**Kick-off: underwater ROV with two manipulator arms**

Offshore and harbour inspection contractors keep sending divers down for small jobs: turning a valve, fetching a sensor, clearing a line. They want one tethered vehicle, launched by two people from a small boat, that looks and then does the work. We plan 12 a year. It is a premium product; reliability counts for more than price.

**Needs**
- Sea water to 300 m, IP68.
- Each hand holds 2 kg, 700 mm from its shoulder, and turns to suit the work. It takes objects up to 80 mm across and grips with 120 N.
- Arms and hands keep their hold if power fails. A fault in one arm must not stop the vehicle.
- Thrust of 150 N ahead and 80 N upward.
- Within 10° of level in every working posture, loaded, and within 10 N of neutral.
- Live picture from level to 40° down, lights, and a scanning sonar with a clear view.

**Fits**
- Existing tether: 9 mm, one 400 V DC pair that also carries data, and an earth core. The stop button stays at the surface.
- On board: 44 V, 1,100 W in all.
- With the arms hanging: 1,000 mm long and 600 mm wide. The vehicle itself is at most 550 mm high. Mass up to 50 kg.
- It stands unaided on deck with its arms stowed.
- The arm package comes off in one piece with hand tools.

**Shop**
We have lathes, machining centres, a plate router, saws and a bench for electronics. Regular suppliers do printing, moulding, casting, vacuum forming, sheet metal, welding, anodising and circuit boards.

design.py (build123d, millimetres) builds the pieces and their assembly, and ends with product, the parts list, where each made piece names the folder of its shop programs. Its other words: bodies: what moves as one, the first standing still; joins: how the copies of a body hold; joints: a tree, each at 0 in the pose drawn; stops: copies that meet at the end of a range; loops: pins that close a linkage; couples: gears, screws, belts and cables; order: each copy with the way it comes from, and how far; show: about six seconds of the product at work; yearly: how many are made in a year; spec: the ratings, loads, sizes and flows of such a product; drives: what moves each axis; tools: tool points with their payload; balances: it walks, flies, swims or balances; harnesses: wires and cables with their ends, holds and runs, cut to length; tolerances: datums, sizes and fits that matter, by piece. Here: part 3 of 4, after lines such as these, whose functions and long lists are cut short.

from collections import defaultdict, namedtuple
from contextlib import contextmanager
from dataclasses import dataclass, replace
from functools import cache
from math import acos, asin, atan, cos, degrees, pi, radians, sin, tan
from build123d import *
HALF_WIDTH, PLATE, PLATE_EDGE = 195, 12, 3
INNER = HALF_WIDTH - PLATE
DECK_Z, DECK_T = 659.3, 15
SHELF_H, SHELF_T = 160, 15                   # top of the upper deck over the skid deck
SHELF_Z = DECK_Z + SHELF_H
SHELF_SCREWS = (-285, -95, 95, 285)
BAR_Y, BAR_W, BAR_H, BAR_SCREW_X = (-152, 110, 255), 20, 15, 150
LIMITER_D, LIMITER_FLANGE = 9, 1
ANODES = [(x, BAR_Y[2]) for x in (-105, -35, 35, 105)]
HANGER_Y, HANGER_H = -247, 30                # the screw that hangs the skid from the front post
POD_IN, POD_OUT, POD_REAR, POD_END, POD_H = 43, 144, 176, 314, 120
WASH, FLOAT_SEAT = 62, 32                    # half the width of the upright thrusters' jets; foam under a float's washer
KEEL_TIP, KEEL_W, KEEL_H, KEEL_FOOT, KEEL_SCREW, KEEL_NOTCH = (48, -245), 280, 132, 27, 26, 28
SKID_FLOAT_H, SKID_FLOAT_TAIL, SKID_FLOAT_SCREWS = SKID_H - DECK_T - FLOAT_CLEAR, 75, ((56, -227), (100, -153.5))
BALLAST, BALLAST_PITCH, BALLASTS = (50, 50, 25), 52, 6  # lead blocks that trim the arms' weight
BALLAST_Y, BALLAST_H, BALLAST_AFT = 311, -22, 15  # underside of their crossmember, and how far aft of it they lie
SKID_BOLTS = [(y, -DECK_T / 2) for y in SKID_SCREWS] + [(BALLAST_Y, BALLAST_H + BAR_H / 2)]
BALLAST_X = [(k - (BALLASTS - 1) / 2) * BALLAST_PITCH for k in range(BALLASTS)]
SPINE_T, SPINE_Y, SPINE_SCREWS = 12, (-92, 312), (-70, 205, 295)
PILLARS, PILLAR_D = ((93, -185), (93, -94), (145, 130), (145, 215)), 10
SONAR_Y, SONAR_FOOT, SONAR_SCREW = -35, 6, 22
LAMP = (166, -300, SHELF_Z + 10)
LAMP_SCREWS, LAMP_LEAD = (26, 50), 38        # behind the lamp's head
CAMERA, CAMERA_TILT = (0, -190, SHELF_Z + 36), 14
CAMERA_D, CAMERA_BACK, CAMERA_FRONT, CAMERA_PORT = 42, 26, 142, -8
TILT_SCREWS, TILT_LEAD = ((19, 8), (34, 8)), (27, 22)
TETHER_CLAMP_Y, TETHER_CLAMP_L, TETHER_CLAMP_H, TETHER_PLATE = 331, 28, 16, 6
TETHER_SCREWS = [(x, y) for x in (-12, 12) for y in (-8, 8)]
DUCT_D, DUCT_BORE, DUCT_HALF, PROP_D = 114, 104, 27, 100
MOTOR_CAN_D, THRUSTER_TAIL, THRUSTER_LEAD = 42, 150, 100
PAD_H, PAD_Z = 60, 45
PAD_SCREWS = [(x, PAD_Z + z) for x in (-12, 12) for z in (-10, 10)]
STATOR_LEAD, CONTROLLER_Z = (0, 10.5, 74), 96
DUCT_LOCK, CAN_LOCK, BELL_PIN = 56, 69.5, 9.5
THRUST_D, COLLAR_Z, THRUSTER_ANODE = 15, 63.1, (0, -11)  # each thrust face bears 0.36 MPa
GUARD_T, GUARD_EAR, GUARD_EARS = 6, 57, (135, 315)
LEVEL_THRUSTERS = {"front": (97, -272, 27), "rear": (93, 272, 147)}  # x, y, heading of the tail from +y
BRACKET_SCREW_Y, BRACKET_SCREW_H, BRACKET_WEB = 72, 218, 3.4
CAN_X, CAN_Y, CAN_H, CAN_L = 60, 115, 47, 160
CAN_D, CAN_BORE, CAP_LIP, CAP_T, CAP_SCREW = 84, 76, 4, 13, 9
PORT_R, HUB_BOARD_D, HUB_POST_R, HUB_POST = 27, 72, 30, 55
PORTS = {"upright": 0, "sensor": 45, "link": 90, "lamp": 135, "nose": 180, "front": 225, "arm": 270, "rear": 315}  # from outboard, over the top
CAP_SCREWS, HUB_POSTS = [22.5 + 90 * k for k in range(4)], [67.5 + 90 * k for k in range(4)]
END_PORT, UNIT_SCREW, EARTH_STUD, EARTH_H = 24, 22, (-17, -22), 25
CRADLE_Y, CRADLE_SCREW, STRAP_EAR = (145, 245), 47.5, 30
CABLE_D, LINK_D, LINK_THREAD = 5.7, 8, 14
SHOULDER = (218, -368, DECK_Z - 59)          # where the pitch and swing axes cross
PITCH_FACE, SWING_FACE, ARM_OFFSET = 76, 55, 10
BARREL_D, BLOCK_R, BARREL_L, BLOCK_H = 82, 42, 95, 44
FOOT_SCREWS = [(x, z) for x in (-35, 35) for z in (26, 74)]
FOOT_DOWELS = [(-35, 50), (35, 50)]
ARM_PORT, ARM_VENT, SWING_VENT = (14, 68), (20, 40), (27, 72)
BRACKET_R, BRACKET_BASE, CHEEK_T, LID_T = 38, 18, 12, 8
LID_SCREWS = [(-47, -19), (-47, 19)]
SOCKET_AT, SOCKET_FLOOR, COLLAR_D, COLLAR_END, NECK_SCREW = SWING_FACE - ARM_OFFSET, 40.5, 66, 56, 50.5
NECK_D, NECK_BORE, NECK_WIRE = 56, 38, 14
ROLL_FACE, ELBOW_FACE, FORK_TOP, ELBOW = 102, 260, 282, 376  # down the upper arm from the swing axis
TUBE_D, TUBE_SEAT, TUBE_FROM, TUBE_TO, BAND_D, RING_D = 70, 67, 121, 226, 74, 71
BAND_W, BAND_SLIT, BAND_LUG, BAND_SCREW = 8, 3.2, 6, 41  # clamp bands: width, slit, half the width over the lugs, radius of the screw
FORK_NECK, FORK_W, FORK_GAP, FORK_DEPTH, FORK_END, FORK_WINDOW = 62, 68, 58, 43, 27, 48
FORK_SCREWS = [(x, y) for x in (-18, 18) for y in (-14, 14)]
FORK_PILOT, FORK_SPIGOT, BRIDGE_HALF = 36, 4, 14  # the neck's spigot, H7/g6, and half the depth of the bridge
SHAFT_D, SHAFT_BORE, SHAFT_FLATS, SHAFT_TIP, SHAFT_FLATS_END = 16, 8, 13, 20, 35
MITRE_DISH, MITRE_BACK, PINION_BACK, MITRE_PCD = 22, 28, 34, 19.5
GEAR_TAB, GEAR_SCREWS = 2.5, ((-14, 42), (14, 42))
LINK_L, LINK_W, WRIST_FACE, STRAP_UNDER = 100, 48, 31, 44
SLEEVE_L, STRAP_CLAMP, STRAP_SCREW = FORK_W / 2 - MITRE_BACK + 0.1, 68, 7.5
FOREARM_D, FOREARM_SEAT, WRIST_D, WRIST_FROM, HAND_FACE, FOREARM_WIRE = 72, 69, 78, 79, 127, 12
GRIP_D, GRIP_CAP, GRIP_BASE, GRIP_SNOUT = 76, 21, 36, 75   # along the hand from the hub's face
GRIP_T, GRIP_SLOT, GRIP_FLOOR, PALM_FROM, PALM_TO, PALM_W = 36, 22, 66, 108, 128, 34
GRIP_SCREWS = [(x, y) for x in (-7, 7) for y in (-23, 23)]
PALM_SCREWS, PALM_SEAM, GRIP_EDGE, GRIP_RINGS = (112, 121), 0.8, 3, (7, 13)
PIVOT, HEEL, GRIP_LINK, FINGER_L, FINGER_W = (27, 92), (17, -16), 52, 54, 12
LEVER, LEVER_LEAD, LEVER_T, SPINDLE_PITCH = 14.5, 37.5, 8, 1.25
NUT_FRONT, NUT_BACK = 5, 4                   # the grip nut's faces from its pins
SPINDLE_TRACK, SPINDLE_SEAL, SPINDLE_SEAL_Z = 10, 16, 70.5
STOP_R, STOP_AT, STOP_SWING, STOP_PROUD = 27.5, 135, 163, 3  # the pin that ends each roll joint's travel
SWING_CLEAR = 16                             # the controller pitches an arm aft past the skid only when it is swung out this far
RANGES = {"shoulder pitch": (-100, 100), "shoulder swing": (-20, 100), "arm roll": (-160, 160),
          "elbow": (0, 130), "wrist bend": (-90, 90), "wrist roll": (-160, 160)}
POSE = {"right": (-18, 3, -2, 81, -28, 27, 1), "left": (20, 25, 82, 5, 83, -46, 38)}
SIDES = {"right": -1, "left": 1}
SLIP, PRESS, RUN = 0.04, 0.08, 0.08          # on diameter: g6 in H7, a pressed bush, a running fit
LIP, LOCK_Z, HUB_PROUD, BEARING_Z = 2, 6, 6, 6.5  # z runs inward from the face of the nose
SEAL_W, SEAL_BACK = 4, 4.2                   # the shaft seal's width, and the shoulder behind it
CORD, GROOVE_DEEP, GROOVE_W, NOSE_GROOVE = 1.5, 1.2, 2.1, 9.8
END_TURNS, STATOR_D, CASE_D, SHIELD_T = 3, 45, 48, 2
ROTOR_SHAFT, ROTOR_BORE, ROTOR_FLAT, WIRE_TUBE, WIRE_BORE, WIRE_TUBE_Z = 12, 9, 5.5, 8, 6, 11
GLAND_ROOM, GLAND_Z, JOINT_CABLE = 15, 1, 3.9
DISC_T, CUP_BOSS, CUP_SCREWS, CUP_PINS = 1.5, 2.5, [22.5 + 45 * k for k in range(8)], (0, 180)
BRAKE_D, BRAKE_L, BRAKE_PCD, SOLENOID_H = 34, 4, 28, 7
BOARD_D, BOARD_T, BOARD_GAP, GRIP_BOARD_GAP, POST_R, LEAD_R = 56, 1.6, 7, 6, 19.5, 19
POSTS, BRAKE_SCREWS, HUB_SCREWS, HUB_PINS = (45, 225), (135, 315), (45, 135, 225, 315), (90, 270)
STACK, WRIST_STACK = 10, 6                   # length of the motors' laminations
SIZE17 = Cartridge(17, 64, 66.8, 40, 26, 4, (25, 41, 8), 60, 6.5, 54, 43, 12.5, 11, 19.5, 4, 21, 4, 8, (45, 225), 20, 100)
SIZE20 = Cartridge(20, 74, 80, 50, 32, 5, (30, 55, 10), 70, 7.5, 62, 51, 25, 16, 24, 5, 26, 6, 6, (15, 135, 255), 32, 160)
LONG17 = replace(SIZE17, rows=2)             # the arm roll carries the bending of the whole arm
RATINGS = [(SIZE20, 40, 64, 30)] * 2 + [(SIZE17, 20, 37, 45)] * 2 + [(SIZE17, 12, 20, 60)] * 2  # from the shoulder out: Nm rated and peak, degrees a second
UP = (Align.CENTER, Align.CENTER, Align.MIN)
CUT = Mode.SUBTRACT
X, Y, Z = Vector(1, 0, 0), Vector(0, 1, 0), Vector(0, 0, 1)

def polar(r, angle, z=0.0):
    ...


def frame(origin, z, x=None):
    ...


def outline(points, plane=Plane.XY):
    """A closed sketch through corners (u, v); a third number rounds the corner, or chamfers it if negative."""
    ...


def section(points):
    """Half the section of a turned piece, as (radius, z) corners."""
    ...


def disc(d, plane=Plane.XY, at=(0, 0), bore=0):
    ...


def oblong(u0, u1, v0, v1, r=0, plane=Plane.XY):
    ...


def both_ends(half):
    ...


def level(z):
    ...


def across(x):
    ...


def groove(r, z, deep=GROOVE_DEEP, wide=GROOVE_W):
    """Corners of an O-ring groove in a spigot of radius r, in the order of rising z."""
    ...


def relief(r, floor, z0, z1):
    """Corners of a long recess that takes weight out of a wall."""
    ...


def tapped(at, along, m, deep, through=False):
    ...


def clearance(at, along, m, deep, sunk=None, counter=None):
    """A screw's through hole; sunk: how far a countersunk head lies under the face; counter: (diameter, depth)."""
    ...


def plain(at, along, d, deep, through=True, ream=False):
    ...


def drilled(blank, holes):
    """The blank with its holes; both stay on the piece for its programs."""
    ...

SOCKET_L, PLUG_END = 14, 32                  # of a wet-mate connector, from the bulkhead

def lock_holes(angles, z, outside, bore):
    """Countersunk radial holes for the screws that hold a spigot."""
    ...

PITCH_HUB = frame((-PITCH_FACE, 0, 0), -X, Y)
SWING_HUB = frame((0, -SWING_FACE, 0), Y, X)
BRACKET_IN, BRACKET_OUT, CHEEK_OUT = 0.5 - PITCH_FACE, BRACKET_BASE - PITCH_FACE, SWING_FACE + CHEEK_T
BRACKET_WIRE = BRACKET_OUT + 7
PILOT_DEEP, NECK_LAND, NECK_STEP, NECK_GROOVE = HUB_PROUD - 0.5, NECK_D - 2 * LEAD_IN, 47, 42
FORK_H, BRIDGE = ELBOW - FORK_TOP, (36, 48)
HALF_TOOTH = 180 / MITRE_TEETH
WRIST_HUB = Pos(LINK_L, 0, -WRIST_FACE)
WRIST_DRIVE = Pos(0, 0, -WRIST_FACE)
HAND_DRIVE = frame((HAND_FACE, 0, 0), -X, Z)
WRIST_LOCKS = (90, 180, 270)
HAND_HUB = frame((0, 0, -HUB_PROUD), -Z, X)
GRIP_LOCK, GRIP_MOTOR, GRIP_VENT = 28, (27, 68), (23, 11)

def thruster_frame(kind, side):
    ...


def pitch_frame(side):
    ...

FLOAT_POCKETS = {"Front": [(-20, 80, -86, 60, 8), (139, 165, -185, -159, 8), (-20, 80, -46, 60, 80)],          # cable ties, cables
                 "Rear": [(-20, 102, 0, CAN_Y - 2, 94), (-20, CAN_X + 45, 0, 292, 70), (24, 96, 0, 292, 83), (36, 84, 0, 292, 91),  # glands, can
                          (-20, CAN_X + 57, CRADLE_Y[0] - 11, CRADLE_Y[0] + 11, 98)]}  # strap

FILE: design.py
# ---------------------------------------------------------------- camera: z from the tilt axis (x) to the window
TANG, TANG_SCREW, CAMERA_ANODE = (2, 8), 6, (-4, -13.5)
CAMERA_FLOOR, MODULE_POST, MODULE_L = CAMERA_BACK + 16, 45, 30
MODULE_SCREWS = ((4, -10.5), (4, 10.5))      # off the middle, so that the module fits one way up


def make_camera_tube():
    r, back, front = CAMERA_D / 2, CAMERA_BACK + 6, CAMERA_FRONT
    with BuildPart() as p:
        revolve(section([(18.5, back, -0.4), (r, back), (r, front, -1), (18.5, front), (18.5, front - 5), (18.8, front - 5), (18.8, front - 7), (18, front - 7), (17.5, front - 8.2),
                         (17.5, front - 13), (15.5, front - 13), (15.5, front - 50), (17.5, front - 50), (17.5, back + 12.5), (18.3, back + 12.5), (18.3, back + 10.5), (18, back + 10.5), (18, back + 4.5), (18.5, back + 4.5)]), Axis.Z)
    return p.part


def make_camera_cap():
    """M36 x 1 plug with the tang that sits on the tilt actuator. It carries the module, so the view is level wherever the tube's thread stops."""
    land, face = 18.5 - SLIP / 2, CAMERA_BACK + 6
    with BuildPart() as p:
        revolve(section([(0, CAMERA_BACK), (CAMERA_D / 2, CAMERA_BACK), (CAMERA_D / 2, face), (land, face), *groove(land, face + 1.2), (land, face + 4.3), (17.2, face + 4.3), (17.2, face + 6.3),
                         (18, face + 6.3), (18, face + 10, -0.6), (0, face + 10)]), Axis.Z)
        extrude(oblong(*TANG, -11, 11, 1, level(-7)), CAMERA_BACK + 7)
    return drilled(p.part, [tapped((CAMERA_PORT, 0, face + 10), -Z, 10, 16, True), tapped((*CAMERA_ANODE, CAMERA_BACK), Z, 3, 5.3)]
                   + [clearance((TANG[0], way * TANG_SCREW, 0), X, 3, 6) for way in (-1, 1)] + [tapped((x, y, CAMERA_FLOOR), -Z, 3, 6) for x, y in MODULE_SCREWS])


def make_camera_window():
    r = 17.5 - SLIP
    with BuildPart() as p:
        revolve(section([(0, 0), (r, 0, -0.5), *groove(r, 2), (r, 8, -0.3), (0, 8)]), Axis.Z)
    return p.part


def make_camera_bezel():
    """M37 x 1."""
    with BuildPart() as p:
        revolve(section([(13, 0), (18.5, 0, -0.6), (18.5, 5, -0.6), (13, 5, -1)]), Axis.Z)
    return drilled(p.part, [plain((way * 15.8, 0, 5), -Z, 2, 2.5, False) for way in (-1, 1)])


def make_camera_module():
    with BuildPart() as p:
        revolve(section([(0, 0), (15, 0), (15, MODULE_L, -0.5), (8, MODULE_L), (8, 41), (6, 41), (5, 39), (0, 40)]), Axis.Z)
    return drilled(p.part, [clearance((x, y, 0), Z, 3, MODULE_L) for x, y in MODULE_SCREWS])


def make_tilt_actuator():
    """Origin on the tilt axis."""
    foot = SHELF_Z - CAMERA[2]
    with BuildPart() as p:
        extrude(outline([(-2, foot), (30, foot), (30, 13, 5), (-13, 13, 12), (-13, -12, 8), (-2, -18)], across(13)), 28)
        extrude(disc(8.1, across(13)), 7.1, mode=CUT)
    return drilled(p.part, [plain((x, y, foot), Z, 4, 7) for x, y in TILT_SCREWS])


def make_tilt_output():
    with BuildPart() as p:
        extrude(disc(20, across(TANG[1])), 4.8)
        extrude(disc(8, across(TANG[1])), 12)
    return drilled(p.part, [plain((TANG[1], way * TANG_SCREW, 0), X, 3, 4.8) for way in (-1, 1)])


# ---------------------------------------------------------------- electronics cans: z inward from a cap's outer face, y up
CAN_CORD, CAN_GROOVES, CAN_STEP = 2.5, (14, 19.5), 0.6
VIDEO_NOTCH, MODEM_PORT = 202.5, (12, 8)     # where the camera's pair passes the hub board, and where it is plugged in


def make_can_tube():
    bore, end = CAN_BORE / 2, CAN_L - CAP_LIP
    mouth = [(bore + CAN_STEP + 0.3, CAP_LIP), (bore + CAN_STEP, CAP_LIP + 0.8), (bore + CAN_STEP, CAP_SCREW + 2.2), (bore, CAP_SCREW + 4.2)]  # the rings pass the screw holes untouched
    with BuildPart() as p:
        revolve(section([*reversed(mouth), (CAN_D / 2, CAP_LIP, -0.4), (CAN_D / 2, end, -0.4), *[(r, CAN_L - z) for r, z in mouth],
                         *relief(bore, bore + 1.6, CAN_L - 28, 28)]), Axis.Z)
    return drilled(p.part, lock_holes(CAP_SCREWS, CAP_SCREW, CAN_D, CAN_BORE) + lock_holes([180 - a for a in CAP_SCREWS], CAN_L - CAP_SCREW, CAN_D, CAN_BORE))


def make_can_cap(ports):
    """The rebate behind its lip takes two screwdrivers, to prise it out."""
    r, pry, hollow = (CAN_BORE - SLIP) / 2, CAN_D / 2 - 2, PORT_R + LINK_THREAD / 2 + 0.2
    with BuildPart() as p:
        revolve(section([(0, 0), (CAN_D / 2, 0, -0.5), (CAN_D / 2, CAP_LIP - 1.5), (pry, CAP_LIP - 1.5), (pry, CAP_LIP), (r + CAN_STEP, CAP_LIP), (r + CAN_STEP, CAP_SCREW + 1.9), (r, CAP_SCREW + 2.9),
                         *[corner for z in CAN_GROOVES for corner in groove(r, z, 2, 3.3)], (r, 25, -0.8), (hollow, 25), (hollow, CAP_T), (0, CAP_T)]), Axis.Z)
    holes = [tapped(polar(CAN_BORE / 2 + CAN_STEP, a, CAP_SCREW), polar(-1, a), 3, 5.8) for a in CAP_SCREWS]
    if ports:
        holes += [tapped(polar(PORT_R, a), Z, LINK_THREAD if use == "link" else 10, CAP_T, True) for use, a in PORTS.items()] + [tapped(polar(HUB_POST_R, a, CAP_T), -Z, 3, 6) for a in HUB_POSTS]
    else:
        holes += [tapped((0, way * END_PORT, 0), Z, 10, CAP_T, True) for way in (-1, 1)] + [tapped((way * UNIT_SCREW, 0, CAP_T), -Z, 3, 8) for way in (-1, 1)]
        holes += [tapped((*EARTH_STUD, CAP_T), -Z, 3, 6), tapped((0, 0, 0), Z, 5, 9.3)]
    return drilled(p.part, holes)


def make_can_unit():
    """A potted module whose base plate is cooled by the end cap."""
    with BuildPart() as p:
        extrude(oblong(-28, 28, -16, 16, 3), 18)
    return drilled(p.part, [clearance((way * UNIT_SCREW, 0, 18), -Z, 3, 18) for way in (-1, 1)])


def make_hub_board():
    with BuildPart() as p:
        extrude(disc(HUB_BOARD_D), BOARD_T)
        extrude(disc(6, at=polar(HUB_BOARD_D / 2, 180 - VIDEO_NOTCH)), BOARD_T, mode=CUT)
        with PolarLocations(HUB_POST_R, 4, 180 - HUB_POSTS[0]):
            Cylinder(1.6, BOARD_T, align=UP, mode=CUT)
    return p.part


def make_can_cradle():
    half = CRADLE_SCREW + 5.5
    with BuildPart() as p:
        extrude(oblong(-half, half, -CAN_H, -1), PLATE / 2, both=True)
        extrude(disc(CAN_D), PLATE, both=True, mode=CUT)
    return drilled(p.part, [clearance((way * CRADLE_SCREW, -1, 0), -Y, 5, CAN_H - 1) for way in (-1, 1)])


def make_can_strap():
    half = CRADLE_SCREW + 5.5
    with BuildPart() as p:
        extrude(outline(both_ends([(half, 0), (half, STRAP_EAR), (41, STRAP_EAR, 3.5), (22, 49, 30)])), PLATE / 2, both=True)
        extrude(disc(CAN_D), PLATE, both=True, mode=CUT)
    return drilled(p.part, [clearance((way * CRADLE_SCREW, STRAP_EAR, 0), -Y, 5, STRAP_EAR) for way in (-1, 1)])


# ---------------------------------------------------------------- laying the product out, in the order in which it is built
PLACES, BODIES = defaultdict(list), defaultdict(list, frame=[])
JOINS, JOINTS, COUPLES, LOOPS, STOPS, DRIVES, TOOLS, HARNESSES = ([] for _ in range(8))
STEPS = [[]]
Drive = namedtuple("Drive", "group place output tail board stator rotor wave flexspline gland")


def spot(place, x=0, y=0, z=0):
    return list((place * Pos(x, y, z)).position)


def way(place, v):
    return list((place * Pos(v)).position - place.position)


def lay(piece, places, body="frame"):
    """Adds copies of a piece to a body, and gives their names."""
    names = []
    for place in places if isinstance(places, list) else [places]:
        PLACES[piece].append(place)
        names.append(f"{piece}-{len(PLACES[piece])}")
    BODIES[body] += names
    return names


def put(names, come=None, travel=100):
    STEPS[-1].append({"put": names, **({"from": come, "travel": travel} if come else {})})


def fit(piece, places, body="frame", come=None, travel=100, **joins):
    """Lays copies and puts them in one step; press=, glue= and so on name what they are joined to."""
    names = lay(piece, places, body)
    put(names, come, travel)
    JOINS.extend([name, other, how] for name in names for how, other in joins.items())
    return names[0]


def screw(piece, heads, body="frame"):
    """Drives screws, those that lie parallel in one step."""
    steps = defaultdict(list)
    for name, head in zip(lay(piece, heads, body), heads):
        steps[tuple(round(v, 6) + 0.0 for v in way(head, Z))].append(name)
    for come, names in steps.items():
        put(names, list(come), float(piece.rpartition("x")[2]) + 4)


def heads(place, pcd, angles, z, out=Z):
    return [place * frame(polar(pcd / 2, a, z), out) for a in angles]


def lock_screws(place, angles, z, outside, body, length=8):
    screw(f"Sunk screw M3x{length}", [place * frame(polar(outside / 2 - 0.25, a, z), polar(1, a)) for a in angles], body)


@contextmanager
def aside(name):
    STEPS.append([])
    yield
    steps = STEPS.pop()
    STEPS[-1].append({"group": name, "steps": steps})


def hinge(name, on, moves, place, axis=Z, span=None):
    JOINTS.append({"name": name, "type": "hinge", "on": on, "moves": moves, "at": spot(place), "axis": way(place, axis), **({"range": list(span)} if span else {})})


def couple(follows, drive, ratio, between, **more):
    COUPLES.append({"follows": follows, "drive": drive, "ratio": ratio, "between": between, **more})


def lead(copy, place, at, out, row=None, by="lead", **more):
    return {"on": copy, "by": by, "at": spot(place, *at), "out": way(place, out), **({"row": way(place, row)} if row else {}), **more}


def grip(copy, place, z=0, along=Z):
    return {"by": copy, "at": spot(place, z=z), "along": way(place, along)}


def strip(place, z, along):
    return {"by": "strip", "at": spot(place, z=z), "along": way(place, along)}


def twisted(*via):
    return {"via": list(via), "cover": "twisted"}


def harness(name, start, end, via, holds=None, after=None, **contents):
    HARNESSES.append({"name": name, "after": after, "ends": {"a": start, "b": end}, "holds": holds or {}, "runs": [["a", *via, "b"]], **contents})
    return HARNESSES[-1]


def wires(nets, size, colours, amps, ends="ab", skin="PTFE"):
    return [[net, *(f"{end}.{k}" for end in ends), f"{size} {colour} {skin}", load] for k, (net, colour, load) in enumerate(zip(nets, colours, amps), 1)]


def bus_wires(amps, ends="ab", size="AWG24"):
    return wires(BUS, size, BUS_COLOURS, [amps, amps, 0.05, 0.05], ends)


BUS, BUS_COLOURS = ("+44V", "GND", "CANH", "CANL"), ("red", "black", "yellow", "green")
VIDEO = ("ETH+", "ETH-")                     # 100BASE-T1
UNIT_PINS = ("+44V",) * 4 + ("CANH",) + ("GND",) * 4 + ("CANL",)  # four contacts share the converter's 25 A,

LINK_PINS = ("+44V",) * 2 + ("CANH",) + ("GND",) * 2 + ("CANL",)  # and two the link's 12.5 A
CONTACT_AMPS = 6.25
# Free lengths of the wires and cables, from hold to hold
LENGTHS = {"motor": 24, "brake": 15, "grip motor": 34, "hall": 40, "thruster": 75, "tube 20": 88, "tube 17": 73, "tube 17 short": 68, "jacket": 12, "bracket": 149, "neck": 190,
           "upper arm": 155, "elbow": 210, "strap": 44, "forearm": 180, "hand": 195, "can tail": 57, "arm tail": 34, "depth": 46, "unit": 105, "link tail": 50.5, "link": 205,
           "camera jacket": 23, "camera supply": 36, "video": 150, "tether tails": 65, "earth": 100, "tether tail": 24, "tether": 470}
CABLE_LENGTHS = {"upright thruster": [140], "rear thruster": [175, 125], "front thruster": [200, 195], "lamp": [205, 170, 120], "arm": [205, 200, 130, 260],
                 "camera": [195, 180, 68], "sonar": [230], "tilt": [195, 135]}
SERVICE_LOOP = [(-2, -8, 17), (-6, -23, 21), (-22, -12, 25), (-16, 3, 30), (-3, 1, 26)]  # behind the wrist roll drive: drawn out to plug in the gripper
FOREARM_LOOP = [(44, -14, 18), (44, -26, 0), (44, -12, -23), (45, 14, -22), (48, 27, 0), (54, 17, 22), (59, 3, 28)]  # on the forearm's floor: it reaches 55 out of the mouth, where the roll drive is plugged in
PHASES, PHASE_COLOURS = ("U", "V", "W"), ("blue", "white", "brown")


def build_cartridge(name, c, place, output, fixed, moving, stack=STACK, roll=False):
    """One joint drive, built and run in on the bench. place and output: its frame on the housing and on the hub.
    A roll drive has a stop pin, and is dry on both sides of its hub; the others have a gland."""
    rotor, tail, case_end = f"{name} rotor", c.tail(stack), c.tail(stack) - BRAKE_L
    motor, short, amps = ("Joint", "", 1.1) if stack == STACK else ("Wrist", " short", 0.7)
    front, back = way(place, -Z), way(place, Z)
    at, on_hub = (lambda z: place * Pos(0, 0, z)), (lambda z: output * Pos(0, 0, z))

    def bearing(kind, z, inner_body, come, seat):
        rings = lay(f"{kind} outer ring", at(z), fixed) + lay(f"{kind} inner ring", at(z), inner_body)
        put(rings, come)
        JOINS.append([rings[0], seat, "glue" if inner_body == rotor else "press"])
        return rings[1]

    with aside(name):
        nose = fit(f"Nose {c.tag}", place, fixed)
        inner = [bearing(f"Crossed roller {c.size}", BEARING_Z + row * c.bearing[2], moving, back, nose) for row in range(c.rows)]
        hub = fit(f"Hub {c.tag}", output, moving, front)
        JOINS.extend([hub, ring, "press"] for ring in inner)
        fit("Half-grooved pin 4x8", heads(output, c.hub_pcd, HUB_PINS, 4.2 - HUB_PROUD, -Z), moving, front, press=hub)
        fit(f"Clamp disc {c.size}", on_hub(c.bearing_end), moving, back)
        fit(f"Gear spacer {c.size}", at((c.rows - 1) * c.bearing[2]), fixed, back)
        flexspline = fit(f"Flexspline {c.size}", on_hub(c.cup_z), moving, back)
        fit("Dowel 2.5x8", heads(output, c.cup_pin_pcd, CUP_PINS, c.cup_z + CUP_BOSS - 8.1), moving, back, press=hub)
        screw(f"Cap screw M{c.cup_screw}x{c.cup_screw_l}", heads(output, c.cup_pcd, CUP_SCREWS, c.cup_z + CUP_BOSS), moving)
        fit(f"Shaft seal {c.size}", at(SEAL_BACK - SEAL_W), fixed, front, press=nose)
        if roll:
            fit("Half-grooved pin 4x8", heads(place, 2 * STOP_R, [STOP_AT], 8 - STOP_PROUD, -Z), fixed, front, press=nose)
        tube = fit(f"Wire tube {c.tag}{short}", on_hub(WIRE_TUBE_Z), moving, back, glue=hub)
        fit(f"Circular spline {c.size}", at(c.gear_end - c.gear_w), fixed, back)
        fit(f"Dowel 3x{c.gear_pin_l}", heads(place, c.gear_pcd, c.gear_pins, c.gear_pin_z), fixed, back, press=nose)
        with aside(f"{name} motor"):
            case = fit(f"Motor case {c.size}{short}", at(c.case_z), fixed)
            stator = fit(f"{motor} stator", at(c.case_z + 0.5), fixed, front, glue=case)
            rear_ring = bearing("Rotor bearing", case_end - 5, rotor, front, case)
            shaft = fit(f"Rotor shaft{short}", at(c.gear_end), rotor, front, press=rear_ring)
            fit("Tube bush", at(tail - 4), rotor, back, press=shaft)
            magnets = fit(f"{motor} rotor", at(c.case_z + 0.5 + END_TURNS), rotor, front, glue=shaft)
            with aside(f"{name} shield"):
                shield = fit(f"Motor shield {c.size}", at(c.gear_end), fixed)
                JOINS.append([bearing("Rotor bearing", c.gear_end + 1, rotor, back, shield), shaft, "press"])
            put([f"@{name} shield"], front)
            wave = fit(f"Wave generator {c.size}", at(c.gear_end - 6), rotor, front, glue=shaft)
        put([f"@{name} motor"], back)
        screw("Cap screw M3x30" if c.size == 17 else "Cap screw M3x40", heads(place, c.gear_pcd, c.gear_angles, c.case_z + 3), fixed)
        fit(f"Standoff M2.5x{BRAKE_L + BOARD_GAP}", heads(place, 2 * POST_R, POSTS, case_end), fixed, back, 10)
        coil = lay("Brake coil", at(case_end), fixed)
        put(coil + lay("Brake wheel", at(case_end + 1.5), rotor), back)
        screw("Cap screw M2.5x4", heads(place, BRAKE_PCD, BRAKE_SCREWS, case_end + 1.5), fixed)
        fit("Motor encoder ring", at(tail + 0.5), rotor, back, glue=shaft)
        fit("Output encoder ring", on_hub(tail + 3), moving, back, glue=tube)
        board = fit("Drive board", at(tail + BOARD_GAP), fixed, back)
        screw("Cap screw M2.5x5", heads(place, 2 * POST_R, POSTS, tail + BOARD_GAP + BOARD_T), fixed)
        fit(f"Nose ring {c.size}", at(NOSE_GROOVE + GROOVE_W / 2), fixed, back)
        gland = None if roll else fit("Joint gland", output * frame((0, 0, GLAND_Z), -Z), moving, front)
        fit(f"Hub ring {c.size}", on_hub(GROOVE_W / 2 - 4.8), moving, front)
    hinge(rotor, fixed, rotor, place)
    harness(f"{name} motor leads", lead(stator, place, (0, LEAD_R, case_end - 3.5), Z, X, pitch=1.1), {"board": board, "ref": "J3", "fitted_in_place": True},
            [LENGTHS["motor"]], after=board, wires=wires(PHASES, "AWG26", PHASE_COLOURS, [amps] * 3))
    harness(f"{name} brake leads", lead(coil[0], place, (0, -25, case_end + SOLENOID_H), Z, X, pitch=1.1), {"board": board, "ref": "J4"},
            [LENGTHS["brake"]], after=board, wires=wires(("+44V", "BRAKE"), "AWG26", ("red", "grey"), [0.1] * 2))
    return Drive(f"@{name}", place, output, tail, board, stator, magnets, wave, flexspline, gland)


def build_gripper(name, place, body, opening):
    """A spindle moves a nut, whose pins swing two levers; four-bar links keep the fingers parallel."""
    out, side = way(place, Z), way(place, X)
    nut_at = lambda angle: PIVOT[1] + LEVER * tan(radians(angle - LEVER_LEAD))
    slide, spindle_body, nut_body = f"{name} grip", f"{name} spindle", f"{name} nut"
    fit("Grip housing", place, body, out)
    screw("Sunk screw M4x12", heads(place * HAND_HUB, SIZE17.hub_pcd, HUB_SCREWS, -HUB_PROUD - 5, -Z), body)
    with aside(f"{name} grip drive"):
        cap = fit("Grip cap", place, body)
        motor = lay("Spindle motor", place, body) + lay("Spindle", place, spindle_body)
        put(motor, way(place, -Z))
        fit("Motor nut", place * Pos(0, 0, GRIP_MOTOR[0] - 5), body, way(place, -Z))
        fit("Spindle seal", place * Pos(0, 0, SPINDLE_SEAL_Z), body, out, press=cap)
        under = place * frame((0, 0, GRIP_CAP), -Z, X)
        fit(f"Standoff M2.5x{GRIP_BOARD_GAP}", heads(under, 2 * POST_R, POSTS, 0), body, way(under, Z), 10)
        board = fit("Grip board", under * Pos(0, 0, GRIP_BOARD_GAP), body, way(under, Z))
        screw("Cap screw M2.5x5", heads(under, 2 * POST_R, POSTS, GRIP_BOARD_GAP + BOARD_T), body)
        fit("Nose ring 17", place * Pos(0, 0, GRIP_CAP + 1.5 + GROOVE_W / 2), body, way(place, -Z))
    put([f"@{name} grip drive"], out)
    lock_screws(place, SIZE17.lock_angles, GRIP_LOCK, GRIP_D, body, 10)
    screw("Vent screw M4x8", [place * Pos(*GRIP_VENT, GRIP_BASE)], body)
    harness(f"{name} grip motor leads", lead(motor[0], under, (0, 2, GRIP_CAP - GRIP_MOTOR[0]), Z, X, pitch=1.1), {"board": board, "ref": "J3", "fitted_in_place": True},
            [LENGTHS["grip motor"], spot(under, 0, 12, 1.8), spot(under, 0, 21, 6)], after=board, wires=wires(PHASES, "AWG26", PHASE_COLOURS, [0.9] * 3))
    harness(f"{name} grip Hall leads", lead(motor[0], under, (0, -2, GRIP_CAP - GRIP_MOTOR[0]), Z, X, pitch=1.1), {"board": board, "ref": "J4", "fitted_in_place": True},
            [LENGTHS["hall"], spot(under, 0, -12, 1.8), spot(under, 0, -23, 6)], after=board,
            wires=wires(("+5V", "GND", "HALL1", "HALL2", "HALL3"), "AWG28", ("red", "black", "yellow", "green", "grey"), [0.02] * 5))
    fit("Grip body", place, body, out)
    screw("Cap screw M4x35", [place * Pos(x, y, GRIP_FLOOR) for x, y in GRIP_SCREWS], body)
    on_nut = place * Pos(0, 0, nut_at(opening))
    with aside(nut_body):
        nut = fit("Grip nut", on_nut, nut_body)
        fit("Dowel 4x20", [on_nut * frame((-10, k * (PIVOT[0] - LEVER), 0), X) for k in (-1, 1)], nut_body, side, press=nut)
    put([f"@{nut_body}"], out)
    palm = fit("Palm", place, body, out)
    screw("Cap screw M3x10", [place * frame((k * (GRIP_T / 2 - 3.5), 0, z), X * k) for k in (-1, 1) for z in PALM_SCREWS], body)
    stroke = [round(nut_at(0) - nut_at(opening), 3), round(PALM_FROM - NUT_FRONT - nut_at(opening), 3)]
    JOINTS.append({"name": slide, "type": "slide", "on": body, "moves": nut_body, "at": spot(on_nut), "axis": out, "range": stroke})
    hinge(spindle_body, body, spindle_body, place * Pos(0, 0, GRIP_MOTOR[1]), span=[round(mm * 360 / SPINDLE_PITCH) for mm in stroke], axis=-Z)
    couple(slide, spindle_body, SPINDLE_PITCH / 360, [nut, motor[1]])
    DRIVES.append({"joint": spindle_body, "by": motor, "rated": 0.9, "peak": 1.4, "speed": 2100, "brake": False})
    fingers = []
    for tag, turn in (("A", 0), ("B", 180)):
        jaw = place * Rot(0, 0, turn)
        inner, outer, tip = (f"{name} {part} {tag}" for part in ("inner link", "outer link", "finger"))
        pivot, swing = jaw * Pos(0, *PIVOT), Rot(-opening, 0, 0)
        knuckle = pivot * Pos(0, GRIP_LINK * sin(radians(opening)), GRIP_LINK * cos(radians(opening)))
        lever, flat = pivot * Rot(LEVER_LEAD - opening, 0, 0), pivot * swing * frame((0, 0, 0), X, Y)
        fit("Lever", lever, inner, way(lever, Y), 50)
        shaft = fit("Finger shaft", flat, inner, way(jaw, X))
        fit("Grooved pin 5x18", lever * frame((0, -8.8, 0), Y), inner, way(lever, Y), 40, press=shaft)
        stay = fit("Outer link", pivot * Pos(0, *HEEL) * swing, outer, way(jaw, Y))
        fit("Grooved pin 5x35", pivot * frame((-17.5, *HEEL), X), outer, way(jaw, X), press=stay)
        fingers.append(fit("Finger", knuckle, tip, way(pivot * swing, Z)))
        fit("Grooved pin 5x20", knuckle * frame((-10, *HEEL), X), tip, way(jaw, X), press=fingers[-1])
        fit("Grooved pin 6x45", knuckle * frame((-22.5, 0, 0), X), tip, way(jaw, X), press=fingers[-1])
        for face in (flat, flat * Rot(0, 180, 0)):
            fit("Inner link", face * Pos(0, 0, GRIP_T / 2 + 0.3), inner, way(face, Z))
            fit("Link washer", face * Pos(0, 0, GRIP_T / 2 + 4.3), inner, way(face, Z))
            screw("Button screw M5x10", [face * Pos(0, 0, GRIP_T / 2 + 5.5)], inner)
        hinge(inner, body, inner, pivot, -X)
        hinge(outer, body, outer, pivot * Pos(0, *HEEL), -X)
        hinge(tip, inner, tip, knuckle, X)
        LOOPS.append({"between": [inner, nut_body], "type": "slot", "at": spot(jaw, 0, PIVOT[0] - LEVER, nut_at(opening)), "axis": way(jaw, X), "along": way(lever, Y)})
        LOOPS.append({"between": [tip, outer], "at": spot(knuckle, 0, *HEEL), "axis": way(jaw, X)})
    STOPS.extend([{"joint": slide, "at": stroke[0], "between": fingers}, {"joint": slide, "at": stroke[1], "between": [nut, palm]}])
    TOOLS.append({"on": palm, "at": spot(place, z=PALM_TO + 25), "payload_kg": 2})
    return board


def close_barrel(c, place, end, body):
    with aside(f"cover {len(PLACES['Cover ring 17']) + len(PLACES['Cover ring 20']) + 1}"):
        fit(f"Rear cover {c.size}", place * Pos(0, 0, end), body)
        fit(f"Cover ring {c.size}", place * Pos(0, 0, end - 3.3 + GROOVE_W / 2), body, way(place, -Z))
    put(["@" + STEPS[-1][-1]["group"]], way(place, Z), 30)


def build_arm(name):
    side = SIDES[name]
    pitch, swing, roll, elbow, bend, turn, opening = POSE[name]
    shoulder, neck, upper, link, forearm, hand, shaft_body = (f"{name} {part}" for part in ("shoulder", "neck", "upper arm", "elbow link", "forearm", "hand", "elbow shaft"))
    j1, j2, j3, j4, j5, j6 = axes = [f"{name} {axis}" for axis in RANGES]
    pitched = Pos(side * SHOULDER[0], *SHOULDER[1:]) * Rot(pitch, 0, 0)
    bracket = pitched * Rot(0, 90 - 90 * side, 0)
    swung = pitched * Rot(0, -side * swing, 0) * Pos(0, -ARM_OFFSET, 0)
    rolled, down = swung * Rot(0, 0, roll), frame((0, 0, 0), -Z, X)
    fork = rolled * Pos(0, 0, -ELBOW)
    beam = fork * Rot(-elbow, 0, 0) * frame((0, 0, 0), -Y, -Z)
    wrist = beam * Pos(LINK_L, 0, 0) * Rot(0, 0, -bend)
    flange = wrist * frame((HAND_FACE + HUB_PROUD, 0, 0), X, Y) * Rot(0, 0, -turn)
    h1, h2, h3, h4, h5, h6 = (pitch_frame(side), swung * frame((0, -SOCKET_AT, 0), Y, -Z), rolled * down * Pos(0, 0, ROLL_FACE),
                              rolled * Pos(0, 0, -ELBOW_FACE), wrist * WRIST_DRIVE, wrist * HAND_DRIVE)
    chain = ["frame", shoulder, neck, upper, link, forearm, hand]
    for k, (place, axis) in enumerate([(h1, -Z * side), (h2, -Z * side), (h3, -Z), (fork, -X), (h5, -Z), (h6, Z)]):
        hinge(axes[k], chain[k], chain[k + 1], place, axis, [limit - POSE[name][k] for limit in list(RANGES.values())[k]])
    JOINTS[-len(axes)]["after"] = {j2: max(SWING_CLEAR - swing, 0)}
    hinge(shaft_body, upper, shaft_body, h4, span=[limit - elbow for limit in RANGES["elbow"]])
    port = h1 * frame((BLOCK_R, -side * ARM_PORT[0], ARM_PORT[1]), X)

    with aside(f"{name} arm"):
        fit(f"Shoulder housing {name}", h1)
        inlet = fit("Arm socket", port, come=way(port, Z))
        screw("Vent screw M4x8", [h1 * frame((BLOCK_R, -side * ARM_VENT[0], ARM_VENT[1]), X)])
        d1 = build_cartridge(j1, SIZE20, h1, bracket * PITCH_HUB, "frame", shoulder)
        put([d1.group], way(h1, -Z))
        lock_screws(h1, SIZE20.lock_angles, LOCK_Z, BARREL_D, "frame")
        fit("Shoulder bracket", bracket, shoulder, way(h1, -Z))
        screw("Cap screw M5x12", heads(d1.output, SIZE20.hub_pcd, HUB_SCREWS, -HUB_PROUD - 6, -Z), shoulder)
        with aside(f"{name} swing barrel"):
            fit("Swing housing", h2, neck)
            screw("Vent screw M4x8", [h2 * frame((BLOCK_R, *SWING_VENT), X)], neck)
            d2 = build_cartridge(j2, SIZE20, h2, bracket * SWING_HUB, neck, shoulder)
            put([d2.group], way(h2, -Z))
            lock_screws(h2, SIZE20.lock_angles, LOCK_Z, BARREL_D, neck)
        put([f"@{name} swing barrel"], way(h2, Z), 120)
        screw("Cap screw M5x12", heads(d2.output, SIZE20.hub_pcd, HUB_SCREWS, -HUB_PROUD - 6, -Z), shoulder)
        lid = bracket * frame((0, -CHEEK_OUT, 0), -Y, X)
        fit("Shoulder lid", lid, shoulder, way(lid, Z))
        screw("Cap screw M3x16", [lid * frame((x, y, 0.5 - CHEEK_T), -Z) for x, y in LID_SCREWS], shoulder)

        with aside(upper):
            fit("Upper arm tube", rolled * down, upper)
            bands = [rolled * down * Pos(0, 0, z) for z in (TUBE_FROM - BAND_W, TUBE_TO)]
            d3 = build_cartridge(j3, LONG17, h3, swung * down * Pos(0, 0, ROLL_FACE), upper, neck, roll=True)
            put([d3.group], way(h3, -Z))
            with aside(f"{name} collar"):
                fit("Upper collar", rolled * down, upper)
                fit("Clamp band", bands[0], upper, way(h3, Z))
            put([f"@{name} collar"], way(h3, -Z))
            lock_screws(h3, SIZE17.lock_angles, LOCK_Z, RING_D, upper)
            d4 = build_cartridge(j4, SIZE17, h4, h4 * Rot(0, 0, elbow), upper, shaft_body)
            put([d4.group], way(h4, -Z))
            shaft = fit("Elbow shaft", d4.output, shaft_body, way(h4, -Z))
            screw("Cap screw M4x10", heads(d4.output, SIZE17.hub_pcd, HUB_SCREWS, -HUB_PROUD - 4, -Z), shaft_body)
            with aside(f"{name} fork"):
                cheeks = fit("Elbow fork", fork, upper)
                fit("Shaft bush", fork * Pos(0, 0, BRIDGE[0]), upper, way(fork, -Z), press=cheeks)
                for k in (-1, 1):
                    fit("Pivot bush", fork * frame((k * FORK_GAP / 2, 0, 0), X * k), upper, press=cheeks)
                    STEPS[-1][-1]["path"] = [way(fork, -X * k * 15), way(fork, -Z * 60)]
                fit("Elbow neck", rolled * down, upper, way(fork, Z))
                screw("Cap screw M4x12", [fork * Pos(x, y, FORK_H + 5) for x, y in FORK_SCREWS], upper)
                fit("Clamp band", bands[1], upper, way(fork, Z))
            put([f"@{name} fork"], way(fork, -Z), 150)
            lock_screws(h4, SIZE17.lock_angles, LOCK_Z, RING_D, upper)
            screw("Cap screw M3x12", [band * frame((BAND_SCREW, BAND_LUG, BAND_W / 2), Y) for band in bands], upper)
            fit("Wire grommet", fork * Pos(0, 0, SHAFT_TIP), shaft_body, way(fork, -Z), glue=shaft)
            fit("Neck", swung * down, neck, way(swung, Z))
            screw("Cap screw M4x12", heads(d3.output, SIZE17.hub_pcd, HUB_SCREWS, -HUB_PROUD - 5, -Z), neck)
            fit("Neck ring", swung * down * Pos(0, 0, NECK_GROOVE + GROOVE_W / 2), neck, way(swung, Z))
        put([f"@{upper}"], way(swung, -Z))
        lock_screws(swung * down, HUB_SCREWS, NECK_SCREW, COLLAR_D, neck, 10)
        close_barrel(SIZE20, h2, BARREL_L, neck)

        with aside(link):
            ears = fit("Elbow link", beam, link)
            gear = beam * frame((0, 0, 0), Y, -X)
            with aside(f"{name} mitre gears"):
                wheel = fit("Mitre wheel", gear * Rot(0, 0, HALF_TOOTH), link)
                pinion = fit("Mitre pinion", fork * Rot(0, 0, elbow), shaft_body, way(fork, Z), glue=shaft)
                fit("Gear case front", fork, upper, way(fork, -Y))
                fit("Gear case rear", fork, upper, way(fork, Y))
            put([f"@{name} mitre gears"], way(gear, Z))
            fit("Dowel 4x10", heads(gear, MITRE_PCD, HUB_SCREWS, MITRE_DISH - 5), link, way(gear, Z), press=ears)
        put([f"@{link}"], way(fork, -Z))
        for k in (-1, 1):
            pivot = beam * frame((0, k * MITRE_BACK, 0), Y * k)
            fit("Pivot sleeve", pivot, link, way(pivot, Z))
            screw("Button screw M6x25", [pivot * Pos(0, 0, SLEEVE_L)], link)
        screw("Cap screw M3x8", [fork * frame((x, k * (BRIDGE_HALF + GEAR_TAB), z), Y * k) for k in (-1, 1) for x, z in GEAR_SCREWS], upper)
        with aside(forearm):
            fit("Forearm", wrist, forearm)
            d5 = build_cartridge(j5, SIZE17, h5, beam * WRIST_HUB, forearm, link, WRIST_STACK)
            put([d5.group], way(h5, -Z))
            lock_screws(h5, WRIST_LOCKS, LOCK_Z, FOREARM_D + 1, forearm)
            d6 = build_cartridge(j6, SIZE17, h6, flange * HAND_HUB, forearm, hand, WRIST_STACK, roll=True)
            put([d6.group], way(h6, -Z))
            fit("Wrist collar", h6, forearm, way(h6, -Z))
            lock_screws(h6, SIZE17.lock_angles, LOCK_Z, WRIST_D, forearm, 12)
        put([f"@{forearm}"], way(beam, Z), 12)
        screw("Sunk screw M4x12", heads(d5.output, SIZE17.hub_pcd, HUB_SCREWS, WRIST_FACE - STRAP_UNDER, -Z), link)
        under = beam * frame((0, 0, -STRAP_UNDER), -Z, X)
        cover = fit("Strap cover", under, link, way(under, Z))
        screw("Cap screw M3x10", [under * Pos(STRAP_CLAMP, k * STRAP_SCREW, 4) for k in (-1, 1)], link)
        close_barrel(SIZE17, h5, WRIST_FACE + FOREARM_D / 2 + 0.5, forearm)
        grip_board = build_gripper(name, flange, hand, opening)

    couple(shaft_body, j4, 1, [pinion, wheel])
    for axis, drive, sense, (c, rated, peak, speed) in zip(axes, (d1, d2, d3, d4, d5, d6), (-side, side, 1, 1, 1, 1), RATINGS):
        couple(f"{axis} rotor", shaft_body if axis == j4 else axis, -sense * c.ratio, [drive.wave, drive.flexspline], unit=True)
        DRIVES.append({"joint": axis, "by": [drive.stator, drive.rotor], "rated": rated, "peak": peak, "speed": speed, "brake": True})

    def bus(part, start, end, amps, via, plugged=None, laid=None):
        """Plugged into its first board on the bench, threaded on as the arm grows, and given its second housing last."""
        far = {"board": end[0], "ref": end[1], "fitted_in_place": True, **({"after": plugged} if plugged else {})}
        loom = harness(f"{name} {part} bus", {"board": start[0], "ref": start[1]}, far, via, after=laid or start[0], wires=bus_wires(amps))
        loom["runs"] = [twisted(*loom["runs"][0])]
        return loom

    def wet_bus(part, drives, bodies, tubes, amps, via, plugged, **holds):
        """From hub to hub through the sea it is a jacketed cable; behind each gland the jacket ends, and the bare cores take the joint's twist.
        The first gland is closed on the bench, before anything covers its hub; the second through the hole in the cheek or strap."""
        first, second = drives
        loom = bus(part, (first.board, "J2"), (second.board, "J2"), amps, [], plugged)
        loom["holds"] = {"out": grip(first.gland, first.place, GLAND_Z, -Z) | {"after": first.gland}, "in": grip(second.gland, second.place, GLAND_Z) | {"after": plugged}, **holds}
        loom["ends"] |= {key: strip(drive.place, WIRE_TUBE_Z + 2, Z) | {"body": body} for key, drive, body in zip("cd", drives, bodies)}
        loom["runs"] = [twisted("a", LENGTHS[tubes[0]], mouth(first), "c"), ["c", LENGTHS["jacket"], "out", *via, "in", LENGTHS["jacket"], "d"], twisted("d", LENGTHS[tubes[1]], mouth(second), "b")]
        loom["wires"] = bus_wires(amps, "ac", "0.14 mm2") + bus_wires(amps, "db", "0.14 mm2")
        loom["cables"] = [{"kind": "4x0.14 PUR robot cable", "d": JOINT_CABLE, "from": "c", "to": "d", "cores": cores(BUS[0], amps)}]

    mouth = lambda d: spot(d.place, z=d.tail + 5)
    past_board = lambda d: spot(d.place, 26, 0, d.tail + 6)
    wet_bus("shoulder", (d1, d2), (shoulder, shoulder), ("tube 20", "tube 20"), 1.8,
            [LENGTHS["bracket"], spot(bracket, BRACKET_WIRE - 2, -16), spot(bracket, BRACKET_WIRE - 3, -SWING_FACE), spot(bracket, BRACKET_WIRE + 12, -CHEEK_OUT - 4), spot(bracket, -14, -CHEEK_OUT - 4)],
            f"@{name} swing barrel")
    bus("neck", (d3.board, "J2"), (d2.board, "J1"), 1.4, [LENGTHS["neck"], mouth(d3), spot(h3, z=-12), spot(h2, SOCKET_FLOOR, 0, SOCKET_AT + NECK_WIRE), past_board(d2)], f"@{upper}")
    between = (ELBOW_FACE - ROLL_FACE + d3.tail - d4.tail) / 2
    bus("upper arm", (d3.board, "J1"), (d4.board, "J1"), 1.2, [LENGTHS["upper arm"], *[spot(h3, *polar(23, a, between)) for a in (50, 135, 225, 310)]])
    wet_bus("elbow", (d4, d5), (shaft_body, link), ("tube 17", "tube 17 short"), 1,
            [LENGTHS["elbow"], spot(fork, z=SHAFT_TIP), spot(beam, 28, 0, -36), "strap", LENGTHS["strap"], spot(under, LINK_L - 14, 0, 2.8)], f"@{forearm}",
            strap=grip(cover, under * Pos(STRAP_CLAMP, 0, 0), JOINT_CABLE / 2, X) | {"after": cover})
    bus("forearm", (d5.board, "J1"), (d6.board, "J1"), 0.8, [LENGTHS["forearm"], past_board(d5), spot(wrist, 37, 0, FOREARM_WIRE), *[spot(wrist, *p) for p in FOREARM_LOOP]], laid=d5.group)
    bus("hand", (d6.board, "J2"), (grip_board, "J2"), 0.6, [LENGTHS["hand"], *[spot(h6, x, y, d6.tail + z) for x, y, z in SERVICE_LOOP], mouth(d6), spot(flange, z=1)])
    tails = harness(f"{name} arm tails", lead(inlet, port, (0, 0, -8), -Z, X, pitch=1.2), {"board": d1.board, "ref": "J1", "after": d1.group, "fitted_in_place": True}, [], after=inlet, wires=bus_wires(2))
    tails["runs"] = [twisted("a", LENGTHS["arm tail"], spot(h1, 27, -side * 3, d1.tail + 6), "b")]
    return inlet, port


def build_thruster(name, place, hand, clock):
    """A flooded outrunner in the duct's shroud; clock turns the can, and with it the cable's exit."""
    body, tail, nose = f"{name} propeller", way(place, Z), way(place, -Z)
    turned = place * Rot(0, 0, clock)
    with aside(f"{name} thruster"):
        base = fit("Thruster base", place)
        stator = fit("Thruster stator", place, come=nose, glue=base)
        fit("Thruster bush", place * Pos(0, 0, 23), come=nose, press=base)
        fit("Thruster bush", place * frame((0, 0, 62), -Z), come=tail, press=base)
        fit("Pencil anode", place * Pos(*THRUSTER_ANODE, 62), come=tail)
        with aside(f"{name} bell"):
            shaft = fit("Thruster shaft", place, body)
            bell = fit("Magnet bell", place, body, nose, glue=shaft)
            fit("Grooved pin 2x12", place * frame((0, -6, BELL_PIN), Y), body, way(place, Y), press=shaft)
        put([f"@{name} bell"], nose)
        fit("Thrust collar", place, body, tail)
        fit("Grooved pin 2x12", place * frame((-6, 0, CAN_LOCK), X), body, way(place, X), press=shaft)
        with aside(f"{name} can"):
            can = fit("Thruster can", turned)
            controller = fit("Speed controller", turned, come=nose, glue=can)
        put([f"@{name} can"], tail)
        lock_screws(turned, (0, 180), CAN_LOCK, MOTOR_CAN_D, "frame", 6)
        fit("Potting resin", place, glue=controller)
        STEPS[-1][-1]["in_place"] = "poured"
        fit("Duct", place, come=nose)
        lock_screws(place, (0, 180), DUCT_LOCK, MOTOR_CAN_D, "frame")
        fit("Propeller right" if hand > 0 else "Propeller left", place, body, nose)
        fit("Lock nut", place * frame((0, 0, -17), -Z), body, nose)
        fit("Guard", place * Pos(0, 0, -DUCT_HALF - GUARD_T), come=nose)
        screw("Tapping screw 2.9x13", heads(place, 2 * GUARD_EAR, GUARD_EARS, -DUCT_HALF - GUARD_T, -Z))
    hinge(body, "frame", body, place * Pos(0, 0, 40))
    DRIVES.append({"joint": body, "by": [stator, bell], "rated": 0.37, "peak": 0.5, "speed": 18000, "brake": False})
    harness(f"{name} thruster leads", lead(stator, place, STATOR_LEAD, Z, X, pitch=1.4), lead(controller, place, (*STATOR_LEAD[:2], CONTROLLER_Z), -Z, X, "solder", pitch=3),
            [LENGTHS["thruster"], *[spot(place, *polar(11, 180 + 90 * k, 83 + 2 * k)) for k in range(3)]], after=stator, wires=wires(PHASES, "AWG22", PHASE_COLOURS, [4] * 3, skin="flex"))  # no PTFE, which the resin would not wet
    return lead(controller, turned, (0, 17.9, THRUSTER_LEAD), Y, X)


def build_can(name):
    """Board and cables sit on the front cap; the right end cap cools the converter, the left one the computer."""
    side = SIDES[name]
    front = frame((side * CAN_X, CAN_Y, SHELF_Z + CAN_H), Y, -X)
    rear = front * Pos(0, 0, CAN_L) * Rot(0, 180, 0)
    angles = {use: (180 - a) % 360 if side > 0 else a for use, a in PORTS.items()}
    ports = {use: front * frame(polar(PORT_R, a), -Z) for use, a in angles.items()}
    fittings = {}
    with aside(f"{name} can"):
        fit("Port cap", front)
        for use, port in sorted(ports.items(), key=lambda item: item[0] != "link"):  # the large gland first, while a socket has room round it
            fittings[use] = (fit("Depth sensor" if (name, use) == ("left", "sensor") else "Link penetrator" if use == "link" else "Penetrator", port, come=way(port, Z)), port)
        fit(f"Standoff M3x{HUB_POST}", heads(front, 2 * HUB_POST_R, HUB_POSTS, CAP_T), come=way(front, Z))
        board = fit("Hub board", front * Pos(0, 0, CAP_T + HUB_POST + BOARD_T) * Rot(0, 180, 0), come=way(front, Z))
        screw("Cap screw M3x8", heads(front, 2 * HUB_POST_R, HUB_POSTS, CAP_T + HUB_POST + BOARD_T))
        fit("Can ring", [front * Pos(0, 0, z + 1.65) for z in CAN_GROOVES], come=way(front, Z))
        with aside(f"{name} end cap"):
            fit("End cap", rear)
            stud = None
            if side < 0:
                stud = fit(f"Standoff M3x{EARTH_H}", rear * Pos(*EARTH_STUD, CAP_T), come=way(rear, Z))
                screw("Cap screw M3x8", [rear * Pos(*EARTH_STUD, CAP_T + EARTH_H)])
            unit = fit("Computer" if side > 0 else "Converter", rear * Pos(0, 0, CAP_T), come=way(rear, Z))
            screw("Cap screw M3x25", heads(rear, 2 * UNIT_SCREW, (0, 180), CAP_T + 18))
            fit("Vent plug", rear * frame((0, END_PORT, 0), -Z), come=way(rear, -Z))
            inlet = fit("Vent plug" if side > 0 else "Tether connector", rear * frame((0, -END_PORT, 0), -Z), come=way(rear, -Z))
            fit("Anode", rear * frame((0, 0, 0), -Z), come=way(rear, -Z))
            screw("Cap screw M5x16", [rear * frame((0, 0, -8), -Z)])
            fit("Can ring", [rear * Pos(0, 0, z + 1.65) for z in CAN_GROOVES], come=way(rear, Z))
        fit("Can tube", front, come=way(front, Z), travel=CAN_L)
        lock_screws(front, CAP_SCREWS, CAP_SCREW, CAN_D, "frame")
        put([f"@{name} end cap"], way(front, Z))
        lock_screws(rear, CAP_SCREWS, CAP_SCREW, CAN_D, "frame")
    saddles = [front * Pos(0, 0, y - CAN_Y) for y in CRADLE_Y]
    fit("Can cradle", saddles, come=UPWARD)
    put([f"@{name} can"], UPWARD)
    fit("Can strap", saddles, come=UPWARD)
    screw("Cap screw M5x90", [saddle * frame((k * CRADLE_SCREW, STRAP_EAR, 0), Y) for saddle in saddles for k in (-1, 1)])
    sockets = {use: {"board": board, "ref": f"J{a // 45 + 1}", "fitted_in_place": True, "keyed": "by a numbered sleeve on each cable"} for use, a in angles.items()}
    return {"board": board, "ports": fittings, "sockets": sockets, "unit": unit, "inlet": inlet, "earth": stud, "front": front, "rear": rear}


def build_camera():
    axis = Pos(*CAMERA)
    place = axis * Rot(90 + CAMERA_TILT, 0, 0)
    ahead, behind, port = way(place, Z), way(place, -Z), place * frame((CAMERA_PORT, 0, CAMERA_BACK), -Z)
    seat = place * Pos(0, 0, CAMERA_FLOOR + MODULE_POST)
    with aside("camera"):
        fit("Camera cap", place, "camera")
        fit("Camera ring", place * Pos(0, 0, CAMERA_BACK + 7.2 + GROOVE_W / 2), "camera", ahead)
        gland = fit("Penetrator", port, "camera", behind)
        fit("Pencil anode", place * frame((*CAMERA_ANODE, CAMERA_BACK), -Z), "camera", behind)
        fit(f"Standoff M3x{MODULE_POST}", [place * Pos(x, y, CAMERA_FLOOR) for x, y in MODULE_SCREWS], "camera", ahead)
        module = fit("Camera module", seat, "camera", ahead)
        screw("Cap screw M3x35", [seat * Pos(x, y, MODULE_L) for x, y in MODULE_SCREWS], "camera")
        fit("Camera tube", place, "camera", ahead)
        with aside("camera window"):
            fit("Camera window", place * Pos(0, 0, CAMERA_FRONT - 13), "camera")
            fit("Window ring", place * Pos(0, 0, CAMERA_FRONT - 11 + GROOVE_W / 2), "camera", behind)
        put(["@camera window"], ahead)
        fit("Camera bezel", place * Pos(0, 0, CAMERA_FRONT - 5), "camera", ahead)
        actuator = lay("Tilt actuator", axis) + lay("Tilt output", place, "camera")
        put(actuator, [1, 0, 0])
        screw("Cap screw M3x10", [place * frame((TANG[0], k * TANG_SCREW, 0), -X) for k in (-1, 1)], "camera")
    put(["@camera"], UPWARD)
    screw("Cap screw M4x20", [frame((x, CAMERA[1] + y, SHELF_Z - SHELF_T), -Z) for x, y in TILT_SCREWS])
    hinge("camera tilt", "frame", "camera", axis * Pos(14, 0, 0), X, (-45 - CAMERA_TILT, 45 - CAMERA_TILT))
    DRIVES.append({"joint": "camera tilt", "by": actuator, "rated": 1.5, "peak": 3, "speed": 60, "brake": False})
    return lead(module, seat, (CAMERA_PORT, 0, 0), -Z, X), grip(gland, port, 5), lead(actuator[0], axis, (*TILT_LEAD, SHELF_Z - CAMERA[2]), -Z, X)


UPWARD, DOWNWARD = [0, 0, 1], [0, 0, -1]


def plate_frame(side):
    return frame((side * (INNER + PLATE / 2) - PLATE / 2, 0, DECK_Z), X, Y)


def bolt_plate(seats):
    fit("Compression limiter", seats, come=way(seats[0], Z), travel=20)
    screw("Button screw M6x25", [seat * Pos(0, 0, LIMITER_FLANGE) for seat in seats])


def bolt_float(seats):
    fit("Float washer", seats, come=way(seats[0], Z))
    screw("Cap screw M5x40", [seat * Pos(0, 0, 2) for seat in seats])


def plug_in(piece, socket, port):
    """Mates a cable's plug with its bulkhead socket, and gives that end of the cable."""
    plug = fit(piece, port, come=way(port, Z), travel=12)
    return lead(socket, port, (0, 0, PLUG_END), Z, X, "M12 4", drawn=plug, after=plug)

def build_vehicle():
    under = SHELF_Z - SHELF_T
    outside = lambda side, y, h: frame((side * HALF_WIDTH, y, DECK_Z + h), X * side)
    ends, cans, plates, arms = {}, {}, {}, {}
    shelf = fit("Upper deck", Pos(0, 0, SHELF_Z))
    fit("Spine", frame((0, 0, SHELF_Z), X, Y), come=UPWARD)
    screw("Cap screw M5x30", [frame((0, y, under), -Z) for y in SPINE_SCREWS])
    ends["right", "nose"], camera_gland, ends["left", "nose"] = build_camera()
    for name, side in SIDES.items():
        fit("Pillar", [Pos(side * x, y, SHELF_Z) for x, y in PILLARS], come=UPWARD)
        screw("Cap screw M5x30", [frame((side * x, y, under), -Z) for x, y in PILLARS])
        lamp = Pos(side * LAMP[0], *LAMP[1:])
        lamp_parts = lay("Lamp", lamp) + lay("Lamp lens", lamp * frame((0, -16, 0), -Y))
        put(lamp_parts, UPWARD)
        screw("Cap screw M4x20", [frame((side * LAMP[0], LAMP[1] + y, under), -Z) for y in LAMP_SCREWS])
        ends[name, "lamp"] = lead(lamp_parts[0], lamp, (0, LAMP_LEAD, -10), -Z, X)
        for kind, hand in zip(LEVEL_THRUSTERS, (side, -side)):
            place = thruster_frame(kind, side)
            ends[name, kind] = build_thruster(f"{name} {kind}", place, hand, 0)
            put([f"@{name} {kind} thruster"], DOWNWARD)
            screw("Tapping screw 4.2x19", [place * frame((x, PAD_H + SHELF_T - 6, z), Y) for x, z in PAD_SCREWS])
        cans[name] = build_can(name)
    for name, side in SIDES.items():
        plates[name] = fit("Side plate", plate_frame(side), come=[side, 0, 0])
        screw("Button screw M6x30", [outside(side, y, SHELF_H - SHELF_T / 2) for y in SHELF_SCREWS])
        place = thruster_frame("upright", side)
        with aside(f"{name} lift"):
            ends[name, "upright"] = build_thruster(f"{name} upright", place, side, -90 * side)
            put([f"@{name} upright thruster"])
            fit("Thruster bracket", Pos(0, 0, DECK_Z) * Rot(0, 0, 90 - 90 * side), come=way(place, Y))
            screw("Tapping screw 4.2x16", [place * frame((x, PAD_H + BRACKET_WEB, z), Y) for x, z in PAD_SCREWS])
        put([f"@{name} lift"], UPWARD, 220)
        screw("Tapping screw 4.2x22", [outside(side, k * BRACKET_SCREW_Y, BRACKET_SCREW_H) for k in (-1, 1)])
    with aside("keel"):
        fit("Crossmember", Pos(0, BAR_Y[0], DECK_Z))
        fit("Fore keel float", Pos(0, 0, DECK_Z), come=UPWARD)
        bolt_float([Pos(side * KEEL_SCREW, BAR_Y[0], DECK_Z + BAR_H + FLOAT_SEAT) for side in (-1, 1)])
    put(["@keel"], DOWNWARD, 150)
    fit("Crossmember", [Pos(0, y, DECK_Z) for y in BAR_Y[1:]], come=DOWNWARD)
    for side in SIDES.values():
        bolt_plate([outside(side, y, BAR_H / 2) for y in BAR_Y])

    with aside("skid"):
        fit("Skid deck", Pos(0, 0, DECK_Z))
        fit("Anode", [frame((x, y, DECK_Z - DECK_T), -Z) for x, y in ANODES], come=DOWNWARD)
        screw("Cap screw M5x16", [frame((x, y, DECK_Z - DECK_T - 8), -Z) for x, y in ANODES])
        for name, side in SIDES.items():
            fit("Skid side", plate_frame(side), come=[side, 0, 0])
            if side < 0:
                fit("Ballast bar", Pos(0, BALLAST_Y, DECK_Z + BALLAST_H), come=[1, 0, 0])
            bolt_plate([outside(side, y, h) for y, h in SKID_BOLTS])
            arms[name] = build_arm(name)
            put([f"@{name} arm"], DOWNWARD)
            foot = lambda x, z, h: pitch_frame(side) * frame((x, -side * (BLOCK_H + h), z), -Y * side)
            fit("Half-grooved pin 5x14", [foot(x, z, -7) for x, z in FOOT_DOWELS], come=UPWARD, press=f"Shoulder housing {name}-1")
            screw("Cap screw M6x20", [foot(x, z, DECK_T - 6.5) for x, z in FOOT_SCREWS])
    put(["@skid"], DOWNWARD)
    screw("Cap screw M6x25", [frame((side * BAR_SCREW_X, y, DECK_Z - DECK_T), -Z) for side in (-1, 1) for y in BAR_Y])
    screw("Cap screw M5x45", [plate_frame(side) * frame((HANGER_Y, -HANGER_H, PLATE / 2), -Y) for side in (-1, 1)])
    for name, side in SIDES.items():
        close_barrel(SIZE20, pitch_frame(side), BARREL_L, "frame")
        ends[name, "arm"] = plug_in("Arm plug", *arms[name])
    fit("Skid float", Pos(0, 0, DECK_Z - DECK_T), come=DOWNWARD, travel=70)
    bolt_float([frame((side * x, y, DECK_Z - DECK_T - FLOAT_SEAT), -Z) for side in (-1, 1) for x, y in SKID_FLOAT_SCREWS])
    weights = [frame((x, BALLAST_Y, DECK_Z + BALLAST_H), -Z, X) for x in BALLAST_X]
    fit("Ballast", weights, come=DOWNWARD)
    bolt_float([weight * Pos(0, 0, BALLAST[2]) for weight in weights])

    clamp = frame((-CAN_X, TETHER_CLAMP_Y, SHELF_Z + CAN_H - END_PORT), Y, -X)
    tether = plug_in("Tether plug", cans["right"]["inlet"], cans["right"]["rear"] * frame((0, -END_PORT, 0), -Z))
    fit("Tether saddle", clamp, come=UPWARD)
    stop = fit("Tether stop", clamp, come=UPWARD)
    fit("Tether clamp", clamp, come=UPWARD)
    fit("Tether plate", Pos(-CAN_X, TETHER_CLAMP_Y, under - TETHER_PLATE), come=DOWNWARD, travel=10)
    screw("Cap screw M5x60", [clamp * frame((x, TETHER_CLAMP_H, y), Y) for x, y in TETHER_SCREWS])
    for name, side in SIDES.items():
        for end in FLOAT_POCKETS:
            fit(f"{end} float {name}", Pos(0, 0, SHELF_Z), come=UPWARD, travel=140)
        fit(f"Fairing {name}", Pos(0, 0, SHELF_Z), come=UPWARD, travel=140)
        screw("Button screw M5x12", [Pos(side * x, y, SHELF_Z + POD_H) for x, y in PILLARS])
    mast = Pos(0, SONAR_Y, SHELF_Z + POD_H)
    fit("Sonar foot", mast, come=UPWARD)
    screw("Sunk screw M4x16", heads(mast, 2 * SONAR_SCREW, (90, 270), SONAR_FOOT - 0.1))
    sonar = fit("Sonar", mast * Pos(0, 0, SONAR_FOOT), come=UPWARD)
    screw("Cap screw M3x25", heads(mast, 56, HUB_SCREWS, SONAR_FOOT + 20))
    ends["right", "sensor"] = lead(sonar, mast, (0, 0, SONAR_FOOT), -Z, X)
    for name in SIDES:
        wire_side(name, cans[name], ends, plates[name], shelf, camera_gland)
    wire_supply(cans, tether | {"by": "M12 power 4"}, grip(stop, clamp))


def cores(supply, amps):
    return [[net, str(k), str(k), colour, amps if k < 3 else 0.05] for k, (net, colour) in enumerate(zip((supply, *BUS[1:]), BUS_COLOURS), 1)]


def fused(socket):
    """The net behind the fuse of a hub board's socket."""
    return "OUT" + socket["ref"][1:]
